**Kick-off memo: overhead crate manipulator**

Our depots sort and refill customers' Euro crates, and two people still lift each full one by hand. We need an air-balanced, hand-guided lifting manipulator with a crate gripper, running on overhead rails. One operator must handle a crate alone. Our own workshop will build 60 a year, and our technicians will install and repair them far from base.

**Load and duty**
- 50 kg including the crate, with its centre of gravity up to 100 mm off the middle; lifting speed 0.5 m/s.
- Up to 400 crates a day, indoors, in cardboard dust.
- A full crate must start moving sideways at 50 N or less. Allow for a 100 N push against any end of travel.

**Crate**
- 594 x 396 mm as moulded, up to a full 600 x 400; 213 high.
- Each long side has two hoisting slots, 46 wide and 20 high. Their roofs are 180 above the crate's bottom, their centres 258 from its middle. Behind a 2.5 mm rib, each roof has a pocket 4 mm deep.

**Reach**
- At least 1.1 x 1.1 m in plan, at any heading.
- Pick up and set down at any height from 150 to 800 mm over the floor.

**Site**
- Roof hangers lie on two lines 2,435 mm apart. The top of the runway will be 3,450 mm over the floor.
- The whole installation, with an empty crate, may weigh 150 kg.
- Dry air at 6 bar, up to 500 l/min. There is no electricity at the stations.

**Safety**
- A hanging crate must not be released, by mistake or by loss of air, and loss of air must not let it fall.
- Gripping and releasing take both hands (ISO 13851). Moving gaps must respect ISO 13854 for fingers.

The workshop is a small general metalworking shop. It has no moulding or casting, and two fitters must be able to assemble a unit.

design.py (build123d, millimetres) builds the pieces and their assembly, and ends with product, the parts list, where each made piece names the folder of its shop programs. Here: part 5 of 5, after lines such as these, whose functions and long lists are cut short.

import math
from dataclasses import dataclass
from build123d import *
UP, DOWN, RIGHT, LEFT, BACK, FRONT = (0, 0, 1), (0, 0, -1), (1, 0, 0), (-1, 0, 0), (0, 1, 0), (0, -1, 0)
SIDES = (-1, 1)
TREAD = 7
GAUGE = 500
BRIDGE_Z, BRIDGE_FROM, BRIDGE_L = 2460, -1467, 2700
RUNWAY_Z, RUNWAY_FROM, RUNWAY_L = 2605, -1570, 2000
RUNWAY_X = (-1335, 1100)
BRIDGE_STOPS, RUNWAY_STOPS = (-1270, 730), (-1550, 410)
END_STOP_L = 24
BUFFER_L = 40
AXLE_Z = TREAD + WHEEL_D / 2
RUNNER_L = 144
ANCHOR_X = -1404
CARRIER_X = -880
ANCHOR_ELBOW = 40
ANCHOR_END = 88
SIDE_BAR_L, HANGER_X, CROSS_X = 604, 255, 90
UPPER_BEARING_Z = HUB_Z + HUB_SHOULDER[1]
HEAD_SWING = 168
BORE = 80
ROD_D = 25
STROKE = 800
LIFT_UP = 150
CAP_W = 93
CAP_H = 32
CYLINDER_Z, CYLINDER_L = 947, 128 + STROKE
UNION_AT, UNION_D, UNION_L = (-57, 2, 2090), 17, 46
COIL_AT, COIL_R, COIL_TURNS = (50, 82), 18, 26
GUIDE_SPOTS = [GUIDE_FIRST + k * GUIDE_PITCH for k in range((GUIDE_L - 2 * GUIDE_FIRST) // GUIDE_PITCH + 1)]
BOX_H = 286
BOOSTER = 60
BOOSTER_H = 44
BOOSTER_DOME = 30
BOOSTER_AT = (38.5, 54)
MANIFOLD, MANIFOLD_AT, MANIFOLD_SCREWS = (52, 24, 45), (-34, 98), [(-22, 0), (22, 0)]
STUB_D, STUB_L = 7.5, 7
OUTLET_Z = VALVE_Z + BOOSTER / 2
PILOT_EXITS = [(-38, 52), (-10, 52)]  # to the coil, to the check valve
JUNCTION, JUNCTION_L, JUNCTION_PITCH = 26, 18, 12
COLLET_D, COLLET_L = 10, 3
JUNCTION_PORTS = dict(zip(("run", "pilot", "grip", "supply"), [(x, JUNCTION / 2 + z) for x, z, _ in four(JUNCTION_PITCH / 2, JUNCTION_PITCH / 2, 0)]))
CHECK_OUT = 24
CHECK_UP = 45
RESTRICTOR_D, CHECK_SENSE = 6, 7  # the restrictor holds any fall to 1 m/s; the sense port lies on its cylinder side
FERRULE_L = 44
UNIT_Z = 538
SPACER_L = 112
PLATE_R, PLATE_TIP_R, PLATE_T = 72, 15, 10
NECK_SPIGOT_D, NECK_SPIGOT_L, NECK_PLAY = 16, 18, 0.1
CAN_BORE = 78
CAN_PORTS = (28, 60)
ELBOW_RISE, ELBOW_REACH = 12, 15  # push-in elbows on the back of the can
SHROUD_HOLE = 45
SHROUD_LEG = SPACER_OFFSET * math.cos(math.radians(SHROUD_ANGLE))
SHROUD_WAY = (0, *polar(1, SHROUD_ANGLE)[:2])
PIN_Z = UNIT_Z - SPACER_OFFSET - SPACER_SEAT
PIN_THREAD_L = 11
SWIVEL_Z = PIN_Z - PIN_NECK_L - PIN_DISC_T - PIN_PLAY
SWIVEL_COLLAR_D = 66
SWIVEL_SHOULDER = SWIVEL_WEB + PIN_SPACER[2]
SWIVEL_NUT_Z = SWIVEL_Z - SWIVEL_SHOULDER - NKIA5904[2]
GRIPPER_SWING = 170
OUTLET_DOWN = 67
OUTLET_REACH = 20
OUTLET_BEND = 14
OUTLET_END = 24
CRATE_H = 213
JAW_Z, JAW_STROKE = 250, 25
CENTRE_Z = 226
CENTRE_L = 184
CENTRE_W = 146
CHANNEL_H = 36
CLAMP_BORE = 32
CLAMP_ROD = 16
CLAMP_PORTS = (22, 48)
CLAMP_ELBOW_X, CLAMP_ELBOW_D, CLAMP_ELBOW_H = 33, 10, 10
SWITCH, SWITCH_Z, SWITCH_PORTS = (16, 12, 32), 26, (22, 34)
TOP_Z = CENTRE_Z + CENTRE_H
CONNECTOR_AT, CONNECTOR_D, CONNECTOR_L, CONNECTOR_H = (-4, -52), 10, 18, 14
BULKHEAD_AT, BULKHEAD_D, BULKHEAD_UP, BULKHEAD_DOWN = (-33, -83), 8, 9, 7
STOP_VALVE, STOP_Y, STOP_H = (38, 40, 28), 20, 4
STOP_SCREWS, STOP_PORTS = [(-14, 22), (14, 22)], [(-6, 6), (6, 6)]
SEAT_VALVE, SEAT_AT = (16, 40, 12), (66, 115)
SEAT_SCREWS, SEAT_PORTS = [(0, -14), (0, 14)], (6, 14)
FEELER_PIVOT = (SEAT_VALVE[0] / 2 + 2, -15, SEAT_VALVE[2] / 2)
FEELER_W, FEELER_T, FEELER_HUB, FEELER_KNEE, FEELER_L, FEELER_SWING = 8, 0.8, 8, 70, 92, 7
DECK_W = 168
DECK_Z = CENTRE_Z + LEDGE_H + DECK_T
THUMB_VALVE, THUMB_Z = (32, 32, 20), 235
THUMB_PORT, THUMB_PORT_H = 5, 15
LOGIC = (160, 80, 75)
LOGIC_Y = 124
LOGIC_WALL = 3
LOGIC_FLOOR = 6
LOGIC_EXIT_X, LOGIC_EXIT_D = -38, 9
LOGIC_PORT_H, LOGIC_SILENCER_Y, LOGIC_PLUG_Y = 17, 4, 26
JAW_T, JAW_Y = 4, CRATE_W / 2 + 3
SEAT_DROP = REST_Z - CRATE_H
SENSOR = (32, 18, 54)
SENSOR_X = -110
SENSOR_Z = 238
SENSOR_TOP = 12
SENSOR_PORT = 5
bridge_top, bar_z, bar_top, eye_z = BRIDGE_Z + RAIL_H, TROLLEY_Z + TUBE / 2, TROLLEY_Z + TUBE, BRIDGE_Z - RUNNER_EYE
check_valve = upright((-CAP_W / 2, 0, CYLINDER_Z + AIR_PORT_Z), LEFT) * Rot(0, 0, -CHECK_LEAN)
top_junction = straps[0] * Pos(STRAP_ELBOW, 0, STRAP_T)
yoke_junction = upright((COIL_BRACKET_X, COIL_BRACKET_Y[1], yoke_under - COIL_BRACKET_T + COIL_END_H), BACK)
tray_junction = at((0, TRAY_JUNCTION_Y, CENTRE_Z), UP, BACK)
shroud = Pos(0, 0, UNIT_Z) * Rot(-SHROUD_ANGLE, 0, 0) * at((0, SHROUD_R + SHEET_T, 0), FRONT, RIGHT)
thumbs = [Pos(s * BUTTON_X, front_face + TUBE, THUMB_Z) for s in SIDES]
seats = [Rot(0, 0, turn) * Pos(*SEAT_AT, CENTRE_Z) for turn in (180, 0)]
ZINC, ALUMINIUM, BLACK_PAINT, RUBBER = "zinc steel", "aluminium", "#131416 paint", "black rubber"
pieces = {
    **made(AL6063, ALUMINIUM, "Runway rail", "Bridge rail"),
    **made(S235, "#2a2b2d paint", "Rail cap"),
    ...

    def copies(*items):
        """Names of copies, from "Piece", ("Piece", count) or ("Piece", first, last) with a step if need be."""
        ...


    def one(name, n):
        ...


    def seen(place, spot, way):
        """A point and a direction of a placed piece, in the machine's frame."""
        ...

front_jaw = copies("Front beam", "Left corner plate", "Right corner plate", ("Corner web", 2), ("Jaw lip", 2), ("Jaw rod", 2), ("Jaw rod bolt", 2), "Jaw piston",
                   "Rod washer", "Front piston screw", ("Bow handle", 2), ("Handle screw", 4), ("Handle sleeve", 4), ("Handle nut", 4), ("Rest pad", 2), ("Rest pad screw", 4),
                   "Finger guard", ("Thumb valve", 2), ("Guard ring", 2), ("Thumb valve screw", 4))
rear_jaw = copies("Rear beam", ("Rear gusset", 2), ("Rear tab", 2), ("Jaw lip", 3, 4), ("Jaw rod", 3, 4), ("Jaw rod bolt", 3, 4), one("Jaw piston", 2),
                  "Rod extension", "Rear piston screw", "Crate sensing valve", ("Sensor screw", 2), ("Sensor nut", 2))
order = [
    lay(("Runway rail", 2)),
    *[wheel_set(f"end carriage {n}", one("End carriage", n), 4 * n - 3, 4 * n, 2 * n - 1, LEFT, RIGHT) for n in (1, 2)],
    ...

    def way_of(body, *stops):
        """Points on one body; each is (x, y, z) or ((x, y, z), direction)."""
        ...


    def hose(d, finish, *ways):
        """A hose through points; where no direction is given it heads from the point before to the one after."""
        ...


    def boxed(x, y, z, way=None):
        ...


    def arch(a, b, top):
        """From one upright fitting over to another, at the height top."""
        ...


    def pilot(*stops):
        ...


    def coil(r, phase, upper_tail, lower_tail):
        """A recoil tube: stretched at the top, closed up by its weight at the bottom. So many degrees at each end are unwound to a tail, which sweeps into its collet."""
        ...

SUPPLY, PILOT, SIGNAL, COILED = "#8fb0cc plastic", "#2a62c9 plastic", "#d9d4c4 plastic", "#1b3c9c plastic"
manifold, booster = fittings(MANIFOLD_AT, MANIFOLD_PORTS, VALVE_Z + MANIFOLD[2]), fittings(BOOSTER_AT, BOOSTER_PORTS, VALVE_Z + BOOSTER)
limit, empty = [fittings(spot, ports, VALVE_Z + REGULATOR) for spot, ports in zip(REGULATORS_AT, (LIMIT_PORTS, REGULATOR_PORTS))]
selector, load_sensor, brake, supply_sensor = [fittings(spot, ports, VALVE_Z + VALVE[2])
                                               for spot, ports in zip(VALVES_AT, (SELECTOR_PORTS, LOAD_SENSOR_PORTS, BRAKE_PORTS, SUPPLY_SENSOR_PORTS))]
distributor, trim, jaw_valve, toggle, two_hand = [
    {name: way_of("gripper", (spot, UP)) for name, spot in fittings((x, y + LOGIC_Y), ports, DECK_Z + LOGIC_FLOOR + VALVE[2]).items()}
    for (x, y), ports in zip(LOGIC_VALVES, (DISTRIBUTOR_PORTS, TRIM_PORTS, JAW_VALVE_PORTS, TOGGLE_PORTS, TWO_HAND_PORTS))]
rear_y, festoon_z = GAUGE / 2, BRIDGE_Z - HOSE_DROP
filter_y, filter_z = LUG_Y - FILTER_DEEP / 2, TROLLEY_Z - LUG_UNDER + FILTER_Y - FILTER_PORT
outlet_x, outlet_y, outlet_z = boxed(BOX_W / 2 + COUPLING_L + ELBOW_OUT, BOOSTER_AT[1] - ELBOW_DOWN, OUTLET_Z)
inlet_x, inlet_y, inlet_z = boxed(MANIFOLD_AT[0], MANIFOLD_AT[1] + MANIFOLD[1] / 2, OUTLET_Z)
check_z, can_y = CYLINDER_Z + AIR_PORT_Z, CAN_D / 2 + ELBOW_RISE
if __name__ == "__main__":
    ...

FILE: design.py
    can_x = [-SPACER_L / 2 - PLATE_T - x for x in CAN_PORTS]
    eye_y, eye_z = tuple((shroud * Pos(0, SHROUD_HOLE - SHROUD_LEG, 0)).position)[1:]
    elbow_x, elbow_z = -SWIVEL_COLLAR_D / 2 - OUTLET_REACH - OUTLET_BEND, SWIVEL_Z - OUTLET_DOWN
    dome_y, stub_z, in_logic = BOOSTER_AT[1] - BOOSTER_H / 2 - BOOSTER_DOME - STUB_L, JAW_Z + CLAMP_ELBOW_H, DECK_Z + LOGIC_FLOOR + 8
    BUNDLE = {"supply": (-2.6, 0), "grip": (1.4, 2.8), "run": (1.4, -2.8), "pilot": (3.2, 0)}  # each line's place in the swivel pin's bore

    def out_of_box(start, grommet, dx, dy, top):
        """From a fitting over to a grommet in the box's floor, and down through it. A tube from the upper half stays at top until it has passed the valves."""
        x, z, floor, bend = PILOT_EXITS[grommet][0] + dx, PILOT_EXITS[grommet][1] + dy, -BOX_H / 2, min(20, top - start[2] - 1)
        way = Vector(x - start[0], floor + 20 - start[1]).normalized()
        over = [(x, floor + 60, top - 4, FRONT)] if start[1] > 0 else []
        return [boxed(*stop) for stop in ((*start, UP), (*start[:2], top - bend, UP), (start[0] + bend * way.X, start[1] + bend * way.Y, top, tuple(way)), *over,
                                          (x, floor + 4, z, FRONT), (x, floor - 8, z, FRONT))]

    def collet(junction, line, end):
        """One end of a junction's passage; the tubes run from end 1 to end -1."""
        x, z = JUNCTION_PORTS[line]
        return seen(junction, (x, end * (JUNCTION_L / 2 + COLLET_L), z), FRONT)

    def over_strap(line, k):
        """From under the control box, round the barrel and over the strap into the upper junction."""
        (x, y, z), _ = end = collet(top_junction, line, 1)
        return [(-70, 64 + 4 * k, 1212), (-10, y + 8, 1232 + 4 * k), ((20 + 4 * k, y, z - 8), UP), ((x - 18, y, z + 18 + 3 * k), RIGHT), end]

    def down_the_frame(line, k):
        """From the junction on the yoke to the shroud."""
        (x, y, z), _ = start = collet(yoke_junction, line, -1)
        off = 4 * k
        return way_of("slide", start, ((x - 18, y, z - 20 - off), LEFT), (12, 48 + off, 700), (-22, 36 + off, 686), (-42, 28 + off, 668),
                      (-50 + off, 48, 625), (-48 + off, 84, 550), (-24 + off, 84, 485), (-6 + off, eye_y + 30, eye_z - 16))

    def down_the_pin(line):
        (u, v), z, inward = BUNDLE[line], PIN_Z + NECK_SPIGOT_L, (0, -SHROUD_WAY[1], SHROUD_WAY[2])
        return way_of("slide", ((u, eye_y + 9, eye_z - 8 + v), inward), ((u, eye_y - 6, eye_z + 5 + v), inward), ((u, 15, z + 26 + v), FRONT),
                      ((u, -v, z + 8), DOWN), ((u, -v, SWIVEL_NUT_Z - PIN_THREAD_L + 2), DOWN))

    def out_of_elbow(u, *stops):
        return way_of("gripper", ((-14, u, elbow_z), LEFT), ((elbow_x + OUTLET_BEND, u, elbow_z), LEFT), ((elbow_x - u, -OUTLET_BEND, elbow_z), FRONT),
                      ((elbow_x - u, -OUTLET_END, elbow_z), FRONT), *stops)

    def through_base(line, passage):
        (u, v), end = BUNDLE[line], collet(tray_junction, passage, -1)[0]
        return way_of("gripper", ((u, -v, TOP_Z - 2), DOWN), (u + 12, 4, 268), ((end[0] + 14, end[1] - 2, end[2] + 12), DOWN), (end, LEFT))

    # In the gripper, a lead runs from a fitting up into the logic box, where an arch joins it to another.
    def lane(side, k, start, *stops):
        """From the stops into lane k of a channel at y = start, and up through the rear deck."""
        x, z, rise_x, rise_y = side * (51.5 - 3.5 * (k // 2)), CENTRE_Z + CHANNEL_H + 3 + 5 * (k % 2), side * (43 - 4 * (k % 2)), 98 + 4 * k
        return way_of("gripper", *stops, ((x, start, z), BACK), ((x, CENTRE_W / 2, z), BACK), ((rise_x, rise_y - 11, z), BACK), ((rise_x, rise_y, z + 11), UP), ((rise_x, rise_y, in_logic), UP))

    def from_front_cylinder(side, k, z):
        x, y = side * CLAMP_ELBOW_X, -CENTRE_W / 2 - z
        return lane(side, k, -CENTRE_W / 2, ((x, y, stub_z), UP), ((x + 6 * side, y + 8, stub_z + 9), (side, 1, 0)))

    def from_rear_cylinder(side, z):
        return way_of("gripper", *[((side * CLAMP_ELBOW_X, CENTRE_W / 2 + z, high), UP) for high in (stub_z, in_logic)])

    def from_thumb(side, k):
        """In a bow that follows the front jaw, and in ahead of the deck's skirt."""
        mouth = seen(thumbs[side > 0], (side * (2 * k - 1) * THUMB_PORT, THUMB_VALVE[1] + STUB_L, THUMB_PORT_H), BACK)
        (x, y, z), _ = mouth
        return [*way_of("front jaw", mouth, ((x - 14 * side, y + 11 + 4 * k, z), (-side, 0, 0))),
                *lane(side, k, -102, (side * 100, -114, z + 4 * k), ((side * DECK_W / 2, -127, z + 6 + 4 * k), (-side, 0, 0)), (side * 60, -122, z + 14 + 4 * k))]

    def from_seat(side, k):
        mouth = seen(seats[side > 0], (-SEAT_VALVE[0] / 2 - STUB_L, SEAT_PORTS[k], SEAT_VALVE[2] / 2), LEFT)
        (x, y, z), _ = mouth
        rise = [mouth, ((x - 5 * side, y, z), (-side, 0, 0)), ((side * 35, y, z + 12), UP)]
        return way_of("gripper", *rise, ((side * 35, y, in_logic), UP)) if side > 0 else lane(side, 2 + k, -102, *rise, (side * 40, y + 6, z + 32))

    def from_sensor(side):
        """In a bow that follows the rear jaw, and in through the logic box's back wall."""
        x, wall, z = LOGIC_EXIT_X + 2 * side, LOGIC_Y + LOGIC[1] / 2, DECK_Z + LOGIC_PORT_H
        end_x, end_y, end_z = SENSOR_X + side * SENSOR_PORT, JAW_Y + SENSOR[1] / 2, SENSOR_Z + SENSOR_TOP + STUB_L
        return [*way_of("rear jaw", ((end_x, end_y, end_z), UP), ((end_x, end_y, end_z + 14), UP), ((x - 24, end_y + 16 + 2 * side, z), RIGHT)),
                *way_of("gripper", ((x, wall + 4, z), FRONT), ((x, wall - LOGIC_WALL - 3, z), FRONT), ((x, wall - 18, z + 12), UP))]

    def from_junction(k, passage):
        (x, y, z), _ = collet(tray_junction, passage, 1)
        return lane(-1, k, 48, ((x, y, z), LEFT), ((x - 13, y + 4, z + 12), UP))

    def link(d, a, b, top):
        """Joins two leads; top counts from the deck."""
        turned = [(body, spot, way and tuple(-v for v in way)) for body, spot, way in reversed(b[:-1])]
        return hose(d, PILOT, a[:-1], way_of("gripper", *[(stop[:3], stop[3]) for stop in arch(a[-1][1], b[-1][1], DECK_Z + top)]), turned)

    stop_in, stop_out = [(STUB_L + 3 - CENTRE_L / 2, STOP_Y + y, CENTRE_Z + STOP_H + z) for y, z in STOP_PORTS]
    grip_in, pilot_out = collet(top_junction, "grip", 1), collet(yoke_junction, "pilot", -1)

    # Air is the only supply: 6 bar from the site, about 400 l/min while lifting. There is no electric circuit.
    #   site -> festoon hose 12 -> filter regulator with shut-off -> hose 10 -> manifold
    #   manifold -> booster (hose 10) -> hose 14 -> piloted check valve -> rod side of the lift cylinder
    #   The top side breathes through a throttle, which holds a rise without load to 0.8 m/s.
    #   Four lines run down the coil and through the swivel: "supply" (6 bar), "run", "grip" and "pilot".
    # Stop: supply -> stop valve -> "run" -> distributor, and back up to the supply sensing valve -> brake valve -> check valve's pilot.
    #   If the stop button is struck, or the air fails or is shut off, the gripper's controls are vented and the lift is shut in where it is.
    # Jaws: both thumbs -> two-hand valve -> rear seat valve -> front seat valve -> jaw valve, and the toggle valve, which reverses it at each press.
    #   So the jaws move only while both buttons are held and the gripper stands on both rims; a hanging crate is 13 clear of the rests.
    #   run -> rear end switch -> crate sensing valve -> front end switch -> "grip": both jaws are home, with a crate between them.
    # Lift: without "grip", the selector ties the booster's pilot and the reservoir to the pilot regulator (0.65 bar: the empty gripper floats).
    #   With "grip" the booster follows the reservoir, which starts from that same pressure: there is no step, whatever the crate weighs.
    #   The right thumb fills the reservoir through the trim valve and "pilot", the left one bleeds it, at 0.25 bar/s; let go, the crate floats.
    #   50 kg need 1.7 bar. The limit valve, set by the star knob to 2 bar at most, bounds the load.
    # Fall: the load sensing valve, fed by "grip", compares the cylinder with the hose. At 0.2 bar across the restrictor (0.55 m/s down, a burst hose,
    #   a lost pilot tube) it trips the brake valve and the check valve shuts, until the right thumb brings the pressure back. Without "grip" it
    #   can't trip, so the pressure of a lost load is dumped at once.
    cables = [
        hose(11, SUPPLY, way_of("bridge", (ANCHOR_X + 40, rear_y, 2210), (ANCHOR_X + 10, rear_y, 2290), ((ANCHOR_X, rear_y, BRIDGE_Z - ANCHOR_END), UP))),
        hose(12, SUPPLY, way_of("bridge", ((ANCHOR_X + 26, rear_y, BRIDGE_Z - ANCHOR_ELBOW), RIGHT), (-1320, rear_y, 2360), (-1265, rear_y, 2230)),
             way_of("carrier", ((-1185, rear_y, 2166), RIGHT), (-1135, rear_y, 2240), (-1130, rear_y, 2370), ((-1040, rear_y - 8, festoon_z + 16), RIGHT),
                    ((CARRIER_X - 20, rear_y, festoon_z), RIGHT), ((CARRIER_X, rear_y, festoon_z), RIGHT))),
        hose(12, SUPPLY, way_of("carrier", ((CARRIER_X, rear_y, festoon_z), RIGHT), ((CARRIER_X + 20, rear_y, festoon_z), RIGHT), (-740, rear_y, 2352)),
             way_of("trolley", ((-570, rear_y, 2272), RIGHT), (-420, rear_y - 5, 2325), ((-HANGER_X - 30, filter_y, filter_z), RIGHT))),
        hose(10, RUBBER, way_of("trolley", ((-HANGER_X + 30, filter_y, filter_z), RIGHT), (-175, 180, 2380), (-125, 90, 2404), (-92, -10, 2408), (-50, -66, 2406), (5, -76, 2384), (55, -62, 2352)),
             way_of("head", (92, -10, 2316), (92, 45, 2265), (40, 74, 2224), (-20, 66, 2208), (-50, 28, 2180), ((*UNION_AT[:2], UNION_AT[2] + UNION_L), DOWN), ((*UNION_AT[:2], UNION_AT[2] + UNION_L / 2), DOWN))),
        hose(10, RUBBER, way_of("head", ((*UNION_AT[:2], UNION_AT[2] + UNION_L / 2), DOWN), (UNION_AT, DOWN), (-66, 12, 1925), (-76, 34, 1770),
                                ((inlet_x, inlet_y, inlet_z + 70), DOWN), ((inlet_x, inlet_y, inlet_z), DOWN))),
        hose(14, RUBBER, way_of("head", ((outlet_x, outlet_y, outlet_z), DOWN), (outlet_x, -204, 1318), (outlet_x, -154, 1235), (-84, -62, 1135),
                                seen(check_valve, (0, CHECK_UP + FERRULE_L, CHECK_OUT), FRONT))),
        hose(10, RUBBER, way_of("head", boxed(MANIFOLD_AT[0], MANIFOLD_AT[1] - MANIFOLD[1] / 2, OUTLET_Z, FRONT),
                                boxed(BOOSTER_AT[0] - BOOSTER / 2 - STUB_L, BOOSTER_AT[1], OUTLET_Z, RIGHT))),

        *[pilot(*arch(a, b, top)) for a, b, top in (
            (manifold["empty"], empty["supply"], 88), (empty["out"], selector["empty"], 72), (limit["pilot on"], selector["reservoir"], 94),
            (manifold["supply sensor"], supply_sensor["supply"], 93), (supply_sensor["out"], brake["supply"], 54), (load_sensor["out"], brake["trip"], 56),
            (selector["grip on"], load_sensor["supply"], 58), (booster["gauge"], load_sensor["hose"], 90))],
        pilot((*selector["out"], UP), (selector["out"][0] + 3, selector["out"][1] + 18, 54, BACK), (BOOSTER_AT[0], dome_y - 8, OUTLET_Z, BACK), (BOOSTER_AT[0], dome_y, OUTLET_Z, BACK)),
        *[hose(4, PILOT, way_of("head", *out_of_box(start, 1, dx, 0, 54), (-70 - out, 44, 1180), ((-CAP_W / 2 - out, 42, check_z + 32), DOWN), seen(check_valve, (-12 - STUB_L, 0, out), RIGHT)))
          for start, dx, out in ((brake["out"], -2.2, CHECK_OUT), (load_sensor["cylinder"], 2.2, CHECK_SENSE))],

        hose(6, COILED, way_of("head", *out_of_box(manifold["gripper"], 0, 0, 2.6, 86), *over_strap("supply", 2))),
        hose(3, RUBBER, way_of("head", *out_of_box(supply_sensor["run"], 0, -3.8, -1.4, 52), *over_strap("run", 0))),
        hose(3, RUBBER, way_of("head", *out_of_box(limit["pilot"], 0, 0, -3.6, 92), *over_strap("pilot", 1))),
        hose(3, SIGNAL, way_of("head", *out_of_box(selector["grip"], 0, 3.8, -1.4, 72), (-70, 76, 1200), (30, 108, 1218), (95, 102, 1226), ((118, 94, 1256), UP),
                               ((grip_in[0][0] + 18, grip_in[0][1] + 2, grip_in[0][2] + 12), LEFT), grip_in)),
        *[hose(d, finish, way_of("head", collet(top_junction, line, -1)), coil(*winding), way_of("slide", collet(yoke_junction, line, 1)))
          for line, d, finish, *winding in (("supply", 6, COILED, COIL_R, 0, 60, 450), ("run", 3, RUBBER, COIL_R - 5, -100, 80, 450),
                                            ("pilot", 3, RUBBER, COIL_R - 5, -40, 40, 390), ("grip", 3, RUBBER, COIL_R - 5, 20, 510, 140))],

        hose(6, "#8d9094 plastic", way_of("slide", pilot_out, ((pilot_out[0][0] - 20, pilot_out[0][1], 708), LEFT), (10, 62, 696), (-26, 46, 680), (-52, 20, 666), (-78, 18, 638), (-90, 46, 600),
                                          ((can_x[0], can_y, UNIT_Z + ELBOW_REACH), DOWN))),
        hose(3, RUBBER, way_of("slide", ((can_x[1], can_y, UNIT_Z - ELBOW_REACH), DOWN), (-105, 72, 488), (-45, 76, 458), (-14, eye_y + 26, eye_z - 22)),
             down_the_pin("pilot"), through_base("pilot", "pilot")),
        hose(3, RUBBER, down_the_frame("run", 0), down_the_pin("run"), through_base("run", "run")),
        hose(3, SIGNAL, down_the_frame("grip", 1), down_the_pin("grip"), out_of_elbow(2, (-60, -50, elbow_z - 8), (-40, -77, DECK_Z + 30), ((*BULKHEAD_AT, DECK_Z + BULKHEAD_UP), DOWN))),
        hose(4, RUBBER, down_the_frame("supply", 2), down_the_pin("supply"), out_of_elbow(-2, (-52, -46, elbow_z - 4), (-20, -56, elbow_z - 22), ((*CONNECTOR_AT, TOP_Z + CONNECTOR_H), DOWN))),
        hose(4, RUBBER, way_of("gripper", ((CONNECTOR_AT[0] - CONNECTOR_L, CONNECTOR_AT[1], TOP_Z + CONNECTOR_D / 2 + 0.5), LEFT), (-31, -50, TOP_Z - 4), (-32, -28, TOP_Z - 14), (-30, 0, JAW_Z),
                               ((-42, *stop_in[1:]), LEFT), (stop_in, LEFT))),

        link(4, lane(-1, 6, 50, (stop_out, RIGHT), ((-46, *stop_out[1:]), RIGHT), ((-32, stop_out[1] + 6, JAW_Z), UP)), distributor["run"], 54),
        link(3, from_junction(7, "run"), distributor["run on"], 58), link(3, from_junction(8, "pilot"), trim["pilot"], 52),
        link(3, lane(-1, 9, -60, ((*BULKHEAD_AT, DECK_Z - BULKHEAD_DOWN), DOWN), ((BULKHEAD_AT[0] - 1, BULKHEAD_AT[1] + 8, DECK_Z - 13), BACK)), trim["grip on"], 56),
        link(3, distributor["switch"], from_rear_cylinder(1, SWITCH_PORTS[0]), 66), link(3, from_rear_cylinder(1, SWITCH_PORTS[1]), from_sensor(1), 62),
        link(3, from_sensor(-1), from_front_cylinder(-1, 4, SWITCH_PORTS[0]), 50), link(3, from_front_cylinder(-1, 5, SWITCH_PORTS[1]), trim["grip"], 54),
        link(3, two_hand["out"], from_seat(1, 0), 54), link(3, from_seat(1, 1), from_seat(-1, 0), 68), link(4, from_seat(-1, 1), jaw_valve["go"], 60),
        *[link(3, from_thumb(side, k), valve[hand], 58 + 6 * k) for side, hand in zip(SIDES, ("left", "right")) for k, valve in enumerate((distributor, two_hand))],
        *[link(4, lead, jaw_valve[f"{jaw} {way}"], top) for way, z, k, top in zip(("open", "shut"), CLAMP_PORTS, (4, 6), (54, 59))
          for jaw, lead in (("front", from_front_cylinder(1, k, z)), ("rear", from_rear_cylinder(-1, z)))],
        *[link(3, a, b, top) for a, b, top in (
            (distributor["toggle"], toggle["supply"], 62), (jaw_valve["go on"], toggle["pulse"], 50), (toggle["hold"], jaw_valve["hold"], 53),
            (two_hand["left on"], trim["down"], 64), (two_hand["right on"], trim["up"], 67))],
    ]

    # ============================================================ the product

    def joins(how, *pairs):
        """Joins copy by copy; a single copy on one side goes with each on the other."""
        sides = [(copies(a), copies(b)) for a, b in pairs]
        return [[x, b[k * len(b) // len(a)], how] for a, b in sides for k, x in enumerate(a)]

    stop_to_tail = END_STOP_L / 2 + BUFFER_L + RUNNER_L / 2
    bridge_range = [y - s * (stop_to_tail + GAUGE / 2) for y, s in zip(RUNWAY_STOPS, SIDES)]
    trolley_range = [x - s * (stop_to_tail + HANGER_X) for x, s in zip(BRIDGE_STOPS, SIDES)]
    festoon_share, lift_down, supply_bar = 0.47, LIFT_UP - STROKE, 6
    lift_force = round(supply_bar / 10 * math.pi / 4 * (BORE ** 2 - ROD_D ** 2))
    jaw_force = round(supply_bar / 10 * math.pi / 4 * (CLAMP_BORE ** 2 - CLAMP_ROD ** 2))
    feelers = {name: seen(seat, FEELER_PIVOT, RIGHT) for name, seat in zip(("front feeler", "rear feeler"), seats)}
    pressed, released = dict.fromkeys(feelers, FEELER_SWING), dict.fromkeys(feelers, 0)
    jaws_open, seated = {"front jaw": JAW_STROKE, "rear jaw": JAW_STROKE}, {**pressed, "set down": -SEAT_DROP}

    product = {
        "name": "Air-balanced lifting manipulator on rails",
        "yearly": 60,
        "pieces": pieces,
        "stands": False,
        "mounted": copies(("Runway rail", 2)),  # the site hangs them by their top slots
        "bodies": {
            "runway": copies(("Runway rail", 2)),
            "bridge": copies(("Bridge rail", 2), ("Rail cap", 5, 8), ("Rail cap screw", 9, 16), ("Travel buffer", 5, 8), ("End stop", 5, 8), ("Buffer bolt", 5, 8), ("Buffer nut", 5, 8),
                             ("Buffer washer", 5, 8), ("End carriage", 2), ("Axle", 8), ("Wheel bearing", 16), ("Wheel", 16), ("Wheel circlip", 16), ("Bridge bracket", 8), ("Slot nut", 8), ("Bracket screw", 8), ("Bridge bolt", 4),
                             ("Bridge nut", 4), ("Bridge sleeve", 4), ("Bridge pad", 8), ("Guide roller", 4), "Anchor foot", "Anchor elbow", "Anchor coupling", "Track nut", "Anchor screw"),
            "carrier": copies("Carrier glider", "Carrier saddle"),
            "trolley": copies(("Runner plate", 4), ("Axle", 9, 16), ("Wheel bearing", 17, 32), ("Wheel", 17, 32), ("Wheel circlip", 17, 32), ("Side bar", 2), ("Hanger lug", 4), ("Tube plug", 4),
                              ("Hanger washer", 8), ("Hanger bolt", 4), ("Hanger nut", 4), ("Cross member", 2), ("Tie plate", 2), ("Tie sleeve", 6), ("Tie bolt", 6), ("Tie nut", 6), "Filter regulator",
                              ("Filter screw", 2), "Hub plate", "Hub housing", ("Hub screw", 4), "Lower bearing cup", "Upper bearing cup", "Hub cap",
                              ("Guide roller", 5, 12), ("Hanger sleeve", 4), ("Hanger pad", 8)),
            "head": copies("Lower bearing cone", "Upper bearing cone", "Spindle shim", "Spindle nut", "Head spindle", "Stop lug", ("Drop plate", 2), "Drop tube", "Foot collar",
                           "Foot flange", ("Flange screw", 4), "Barrel", "Rod cap", "Top cap", ("Cushion needle", 2),
                           "Breather silencer", "Check valve", "Hose end", "Foot plate", ("Foot plate screw", 4), "Guide mount",
                           ("Mount foot screw", 2), ("Mount screw", 4), ("Ball block", 2), ("Ball block screw", 8), "Guide cover", ("Cover screw", 6), ("Strap", 2), ("Strap screw", 4), "Box pad",
                           "Control box", "Valve plate", ("Standoff", 4), "Limit valve", "Pilot regulator", ("Knob nut", 2), ("Star knob", 2), "Booster", "Booster silencer", "Pressure gauge", "Manifold",
                           "Selector valve", "Load sensing valve", "Brake valve", "Supply sensing valve", ("Regulator screw", 4), ("Booster screw", 2), ("Manifold screw", 2), ("Valve screw", 8),
                           ("Grommet", 2), one("Grommet", 4), "Blind grommet", "Lid gasket", "Box lid", ("Lid screw", 4), "Brass coupling", "Hose elbow", "Hose union", "Tube junction"),
            "slide": copies("Piston rod", "Piston", "Yoke plate", "Rod nut", "Lift bumper",
                            "Guide bar", "Profile rail", ("Profile rail screw", len(GUIDE_SPOTS)), ("Guide bar screw", 2), "Coil bracket", ("Coil bracket screw", 2), one("Tube junction", 2),
                            "Yoke block", ("Yoke screw", 2), "Hanger stud", "Stud nut", ("Spacer", 2), "Can plate", "Dome plate", ("Plate screw", 4), "Reservoir can", "Reservoir dome",
                            "Can O-ring", "Dome O-ring", ("Reservoir screw", 8), "Ribbed tube", ("Tube O-ring", 2), "Inlet elbow", "Push-in elbow", "Shroud", one("Grommet", 3), ("Shroud screw", 4),
                            ("Guide bar washer", 2), ("Frame pin", 16), "Swivel pin", "Swivel stop pin", "Needle bearing inner ring", "Pin spacer", "Swivel bearing inner ring", "Swivel nut"),

            "gripper": copies("Swivel housing", "Needle bearing outer ring", "Swivel bearing outer ring", "Dust seal", "Outlet elbow", "Lock ring", "Lock ring screw", "Swivel base", "Tube bush", "Top plate",
                              ("Base screw", 4), ("Top plate screw", 4), ("Top plate pin", 2), "Centre block", ("Jaw bush", 8), ("Jaw cylinder", 2), ("Jaw cylinder screw", 8),
                              "Supply connector", "Stop valve", "Stop button", ("Stop valve screw", 2), "Guard tray", ("Tray screw", 4), one("Tube junction", 3),
                              ("Seat valve", 2), ("Seat valve screw", 4), "Front deck", "Rear deck", ("Deck screw", 4), "Bulkhead union", "Bulkhead nut",
                              "Logic box", "Logic lid", ("Logic box screw", 2), ("Logic box nut", 2), ("Valve insert", 10),
                              "Distributor", "Trim valve", "Jaw valve", "Toggle valve", "Two-hand valve", ("Logic valve screw", 10), "Exhaust silencer", ("Blanking plug", 2)),
            "front jaw": front_jaw,
            "rear jaw": rear_jaw,
            **{name: [f"Seat feeler-{n}"] for n, name in enumerate(feelers, 1)},
            "crate": copies("Crate"),
        },
        # Every thread without a lock nut, jam nut or patch gets threadlocker: high strength on the stud nut and the guide rollers,
        # sealant on the air fittings. These count here as threads only
        "joins": [
            *joins("press", (("Axle", 8), ("End carriage", 2)), (("Axle", 9, 16), ("Runner plate", 4)), (("Wheel bearing", 32), ("Axle", 16)),
                   (("Tube plug", 4), ("Side bar", 2)), ("Hub cap", "Hub housing"),
                   ("Lower bearing cup", "Hub housing"), ("Upper bearing cup", "Hub housing"), ("Lower bearing cone", "Head spindle"),
                   ("Swivel stop pin", "Swivel pin"), ("Needle bearing outer ring", "Swivel housing"), ("Swivel bearing outer ring", "Swivel housing"), ("Dust seal", "Swivel housing"),
                   (("Jaw bush", 8), "Centre block"), (("Top plate pin", 2), "Centre block"), (("Blanking plug", 2), "Logic box"), ("Tube bush", "Swivel base"), (("Frame pin", 16), ("Spacer", 2)),
                   (("Frame pin", 4), "Can plate"), (("Frame pin", 5, 12), "Dome plate"), (("Frame pin", 13, 16), "Can plate")),
            *joins("press", (("Valve insert", 10), "Logic box")),  # melted in
            *joins("snap", (("Wheel", 32), ("Wheel bearing", 32)), (("Wheel circlip", 32), ("Axle", 16))),
            # MAG fillet welds
            *joins("weld", (("Hanger lug", 4), ("Side bar", 2)), (("Cross member", 2), "Hub plate"), (("Cross member", 2), "Tie plate"), (("Cross member", 2), one("Tie plate", 2)),
                   (("Drop plate", 2), "Drop tube"), ("Head spindle", one("Drop plate", 2)), ("Stop lug", "Head spindle"), ("Foot collar", "Drop plate"), ("Foot collar", "Foot flange"),
                   ("Hanger stud", "Spacer"), ("Swivel pin", one("Spacer", 2)), ("Finger guard", "Front beam"),
                   ("Left corner plate", "Front beam"), ("Right corner plate", "Front beam"), (("Corner web", 2), "Front beam"), ("Corner web", "Left corner plate"),
                   (one("Corner web", 2), "Right corner plate"), ("Jaw lip", "Left corner plate"), (one("Jaw lip", 2), "Right corner plate"),
                   (("Rear gusset", 2), "Rear beam"), (("Rear tab", 2), "Rear beam"), (("Jaw lip", 3, 4), ("Rear tab", 2))),
        ],
        "joints": [
            {"name": "bridge", "type": "slide", "on": "runway", "moves": "bridge", "at": [RUNWAY_X[0], 0, RUNWAY_Z + AXLE_Z], "axis": BACK, "range": bridge_range},
            {"name": "trolley", "type": "slide", "on": "bridge", "moves": "trolley", "at": [0, 0, BRIDGE_Z + AXLE_Z], "axis": RIGHT, "range": trolley_range},
            {"name": "festoon", "type": "slide", "on": "bridge", "moves": "carrier", "at": [CARRIER_X, GAUGE / 2, BRIDGE_Z + TREAD], "axis": RIGHT,
             "range": [festoon_share * end for end in trolley_range]},
            {"name": "head swivel", "type": "hinge", "on": "trolley", "moves": "head", "at": [0, 0, UPPER_BEARING_Z], "axis": UP, "range": [-HEAD_SWING, HEAD_SWING]},
            {"name": "lift", "type": "slide", "on": "head", "moves": "slide", "at": [0, 0, CYLINDER_Z], "axis": UP, "range": [lift_down, LIFT_UP]},
            {"name": "gripper swivel", "type": "hinge", "on": "slide", "moves": "gripper", "at": [0, 0, SWIVEL_Z - SWIVEL_SHOULDER], "axis": UP, "range": [-GRIPPER_SWING, GRIPPER_SWING]},
            {"name": "front jaw", "type": "slide", "on": "gripper", "moves": "front jaw", "at": [0, -CENTRE_W / 2, JAW_Z], "axis": FRONT, "range": [0, JAW_STROKE], "after": seated},
            {"name": "rear jaw", "type": "slide", "on": "gripper", "moves": "rear jaw", "at": [0, CENTRE_W / 2, JAW_Z], "axis": BACK, "range": [0, JAW_STROKE], "after": seated},
            {"name": "set down", "type": "slide", "on": "gripper", "moves": "crate", "at": [0, 0, CRATE_H], "axis": DOWN, "range": [-SEAT_DROP, 300], "after": {**pressed, **jaws_open}, "comes_out": True,
             "holds_by": ["Jaw lip-1", "Crate-1"]},
            *[{"name": name, "type": "hinge", "on": "gripper", "moves": name, "at": pivot, "axis": axis, "range": [0, FEELER_SWING], "holds_by": "load"}
              for name, (pivot, axis) in feelers.items()],
        ],
        "couples": [{"follows": "festoon", "drive": "trolley", "ratio": festoon_share, "cable": True}],
        "stops": [
            {"joint": "bridge", "at": bridge_range[0], "between": ["End carriage-1", "Travel buffer-1"]},
            {"joint": "bridge", "at": bridge_range[1], "between": ["End carriage-1", "Travel buffer-2"]},
            {"joint": "trolley", "at": trolley_range[0], "between": ["Runner plate-1", "Travel buffer-5"]},
            {"joint": "trolley", "at": trolley_range[1], "between": ["Runner plate-2", "Travel buffer-6"]},
            *[{"joint": "head swivel", "at": s * HEAD_SWING, "between": ["Stop lug-1", "Hub housing-1"]} for s in SIDES],
            {"joint": "lift", "at": LIFT_UP, "between": ["Piston-1", "Top cap-1"]},
            {"joint": "lift", "at": lift_down, "between": ["Piston-1", "Rod cap-1"]},
            *[{"joint": "gripper swivel", "at": s * GRIPPER_SWING, "between": ["Swivel housing-1", "Swivel stop pin-1"]} for s in SIDES],
            *[{"joint": jaw, "at": end, "between": [f"Jaw piston-{n}", f"Jaw cylinder-{n}"]} for n, jaw in enumerate(jaws_open, 1) for end in (0, JAW_STROKE)],
            {"joint": "set down", "at": -SEAT_DROP, "between": ["Crate-1", "Rest pad-1"]},
        ],
        "bends": [["Lift bumper-1", "Foot plate-1"]],
        # The piloted check valves are the brakes: they shut the air in when the supply fails.
        "drives": [
            {"joint": "lift", "by": ["Barrel-1", "Piston-1"], "rated": lift_force, "peak": lift_force, "speed": 500, "brake": True},
            *[{"joint": jaw, "by": [f"Jaw cylinder-{n}", f"Jaw piston-{n}"], "rated": jaw_force, "peak": jaw_force, "speed": 50, "brake": True} for n, jaw in enumerate(jaws_open, 1)],
        ],
        "tools": [{"on": "Centre block-1", "at": [0, 0, CRATE_H], "payload_kg": 50}],
        "carries": [{"on": copies(("Jaw lip", 4)), "newtons": 490}],
        "cables": cables,
        "order": order,
        "show": [
            {"move": {"lift": -SEAT_DROP, **seated}, "seconds": 0.2},
            {"move": jaws_open, "seconds": 0.3},
            {"move": {"lift": LIFT_UP, "set down": LIFT_UP, **released}, "seconds": 0.5},
            {"move": {"lift": -SEAT_DROP, **seated}, "seconds": 0.5},
            {"move": {"front jaw": 0, "rear jaw": 0}, "seconds": 0.4},
            {"move": {"lift": 0, "set down": 0, **released}, "seconds": 0.2},
            {"move": {"lift": LIFT_UP}, "seconds": 0.5},
            {"move": {"bridge": -700, "trolley": -550, "head swivel": 60, "gripper swivel": 30}, "seconds": 1.5},
            {"move": {"lift": lift_down + SEAT_DROP}, "seconds": 1.6},
            {"move": {"lift": lift_down, **seated}, "seconds": 0.2},
            {"move": jaws_open, "seconds": 0.4},
            {"move": {"lift": lift_down + SEAT_DROP + 300, "set down": 300, **released}, "seconds": 0.7},
        ],
        "spec": {"grams": 118000, "loads": [{"in": "Barrel-1", "bar": supply_bar}, {"in": "Reservoir can-1", "bar": supply_bar}],
                 "flows": [{"of": "air", "bar": supply_bar, "in": seen(check_valve, (0, CHECK_UP + FERRULE_L - 2, CHECK_OUT), UP)[0], "out": [BORE / 3, 0, CYLINDER_Z + 2 * CAP_H], "bore": 6},
                           {"of": "air", "bar": supply_bar, "in": [can_x[0], CAN_BORE / 2 + 1, UNIT_Z], "out": [can_x[1], CAN_BORE / 2 + 1, UNIT_Z], "bore": 4}]},
    }
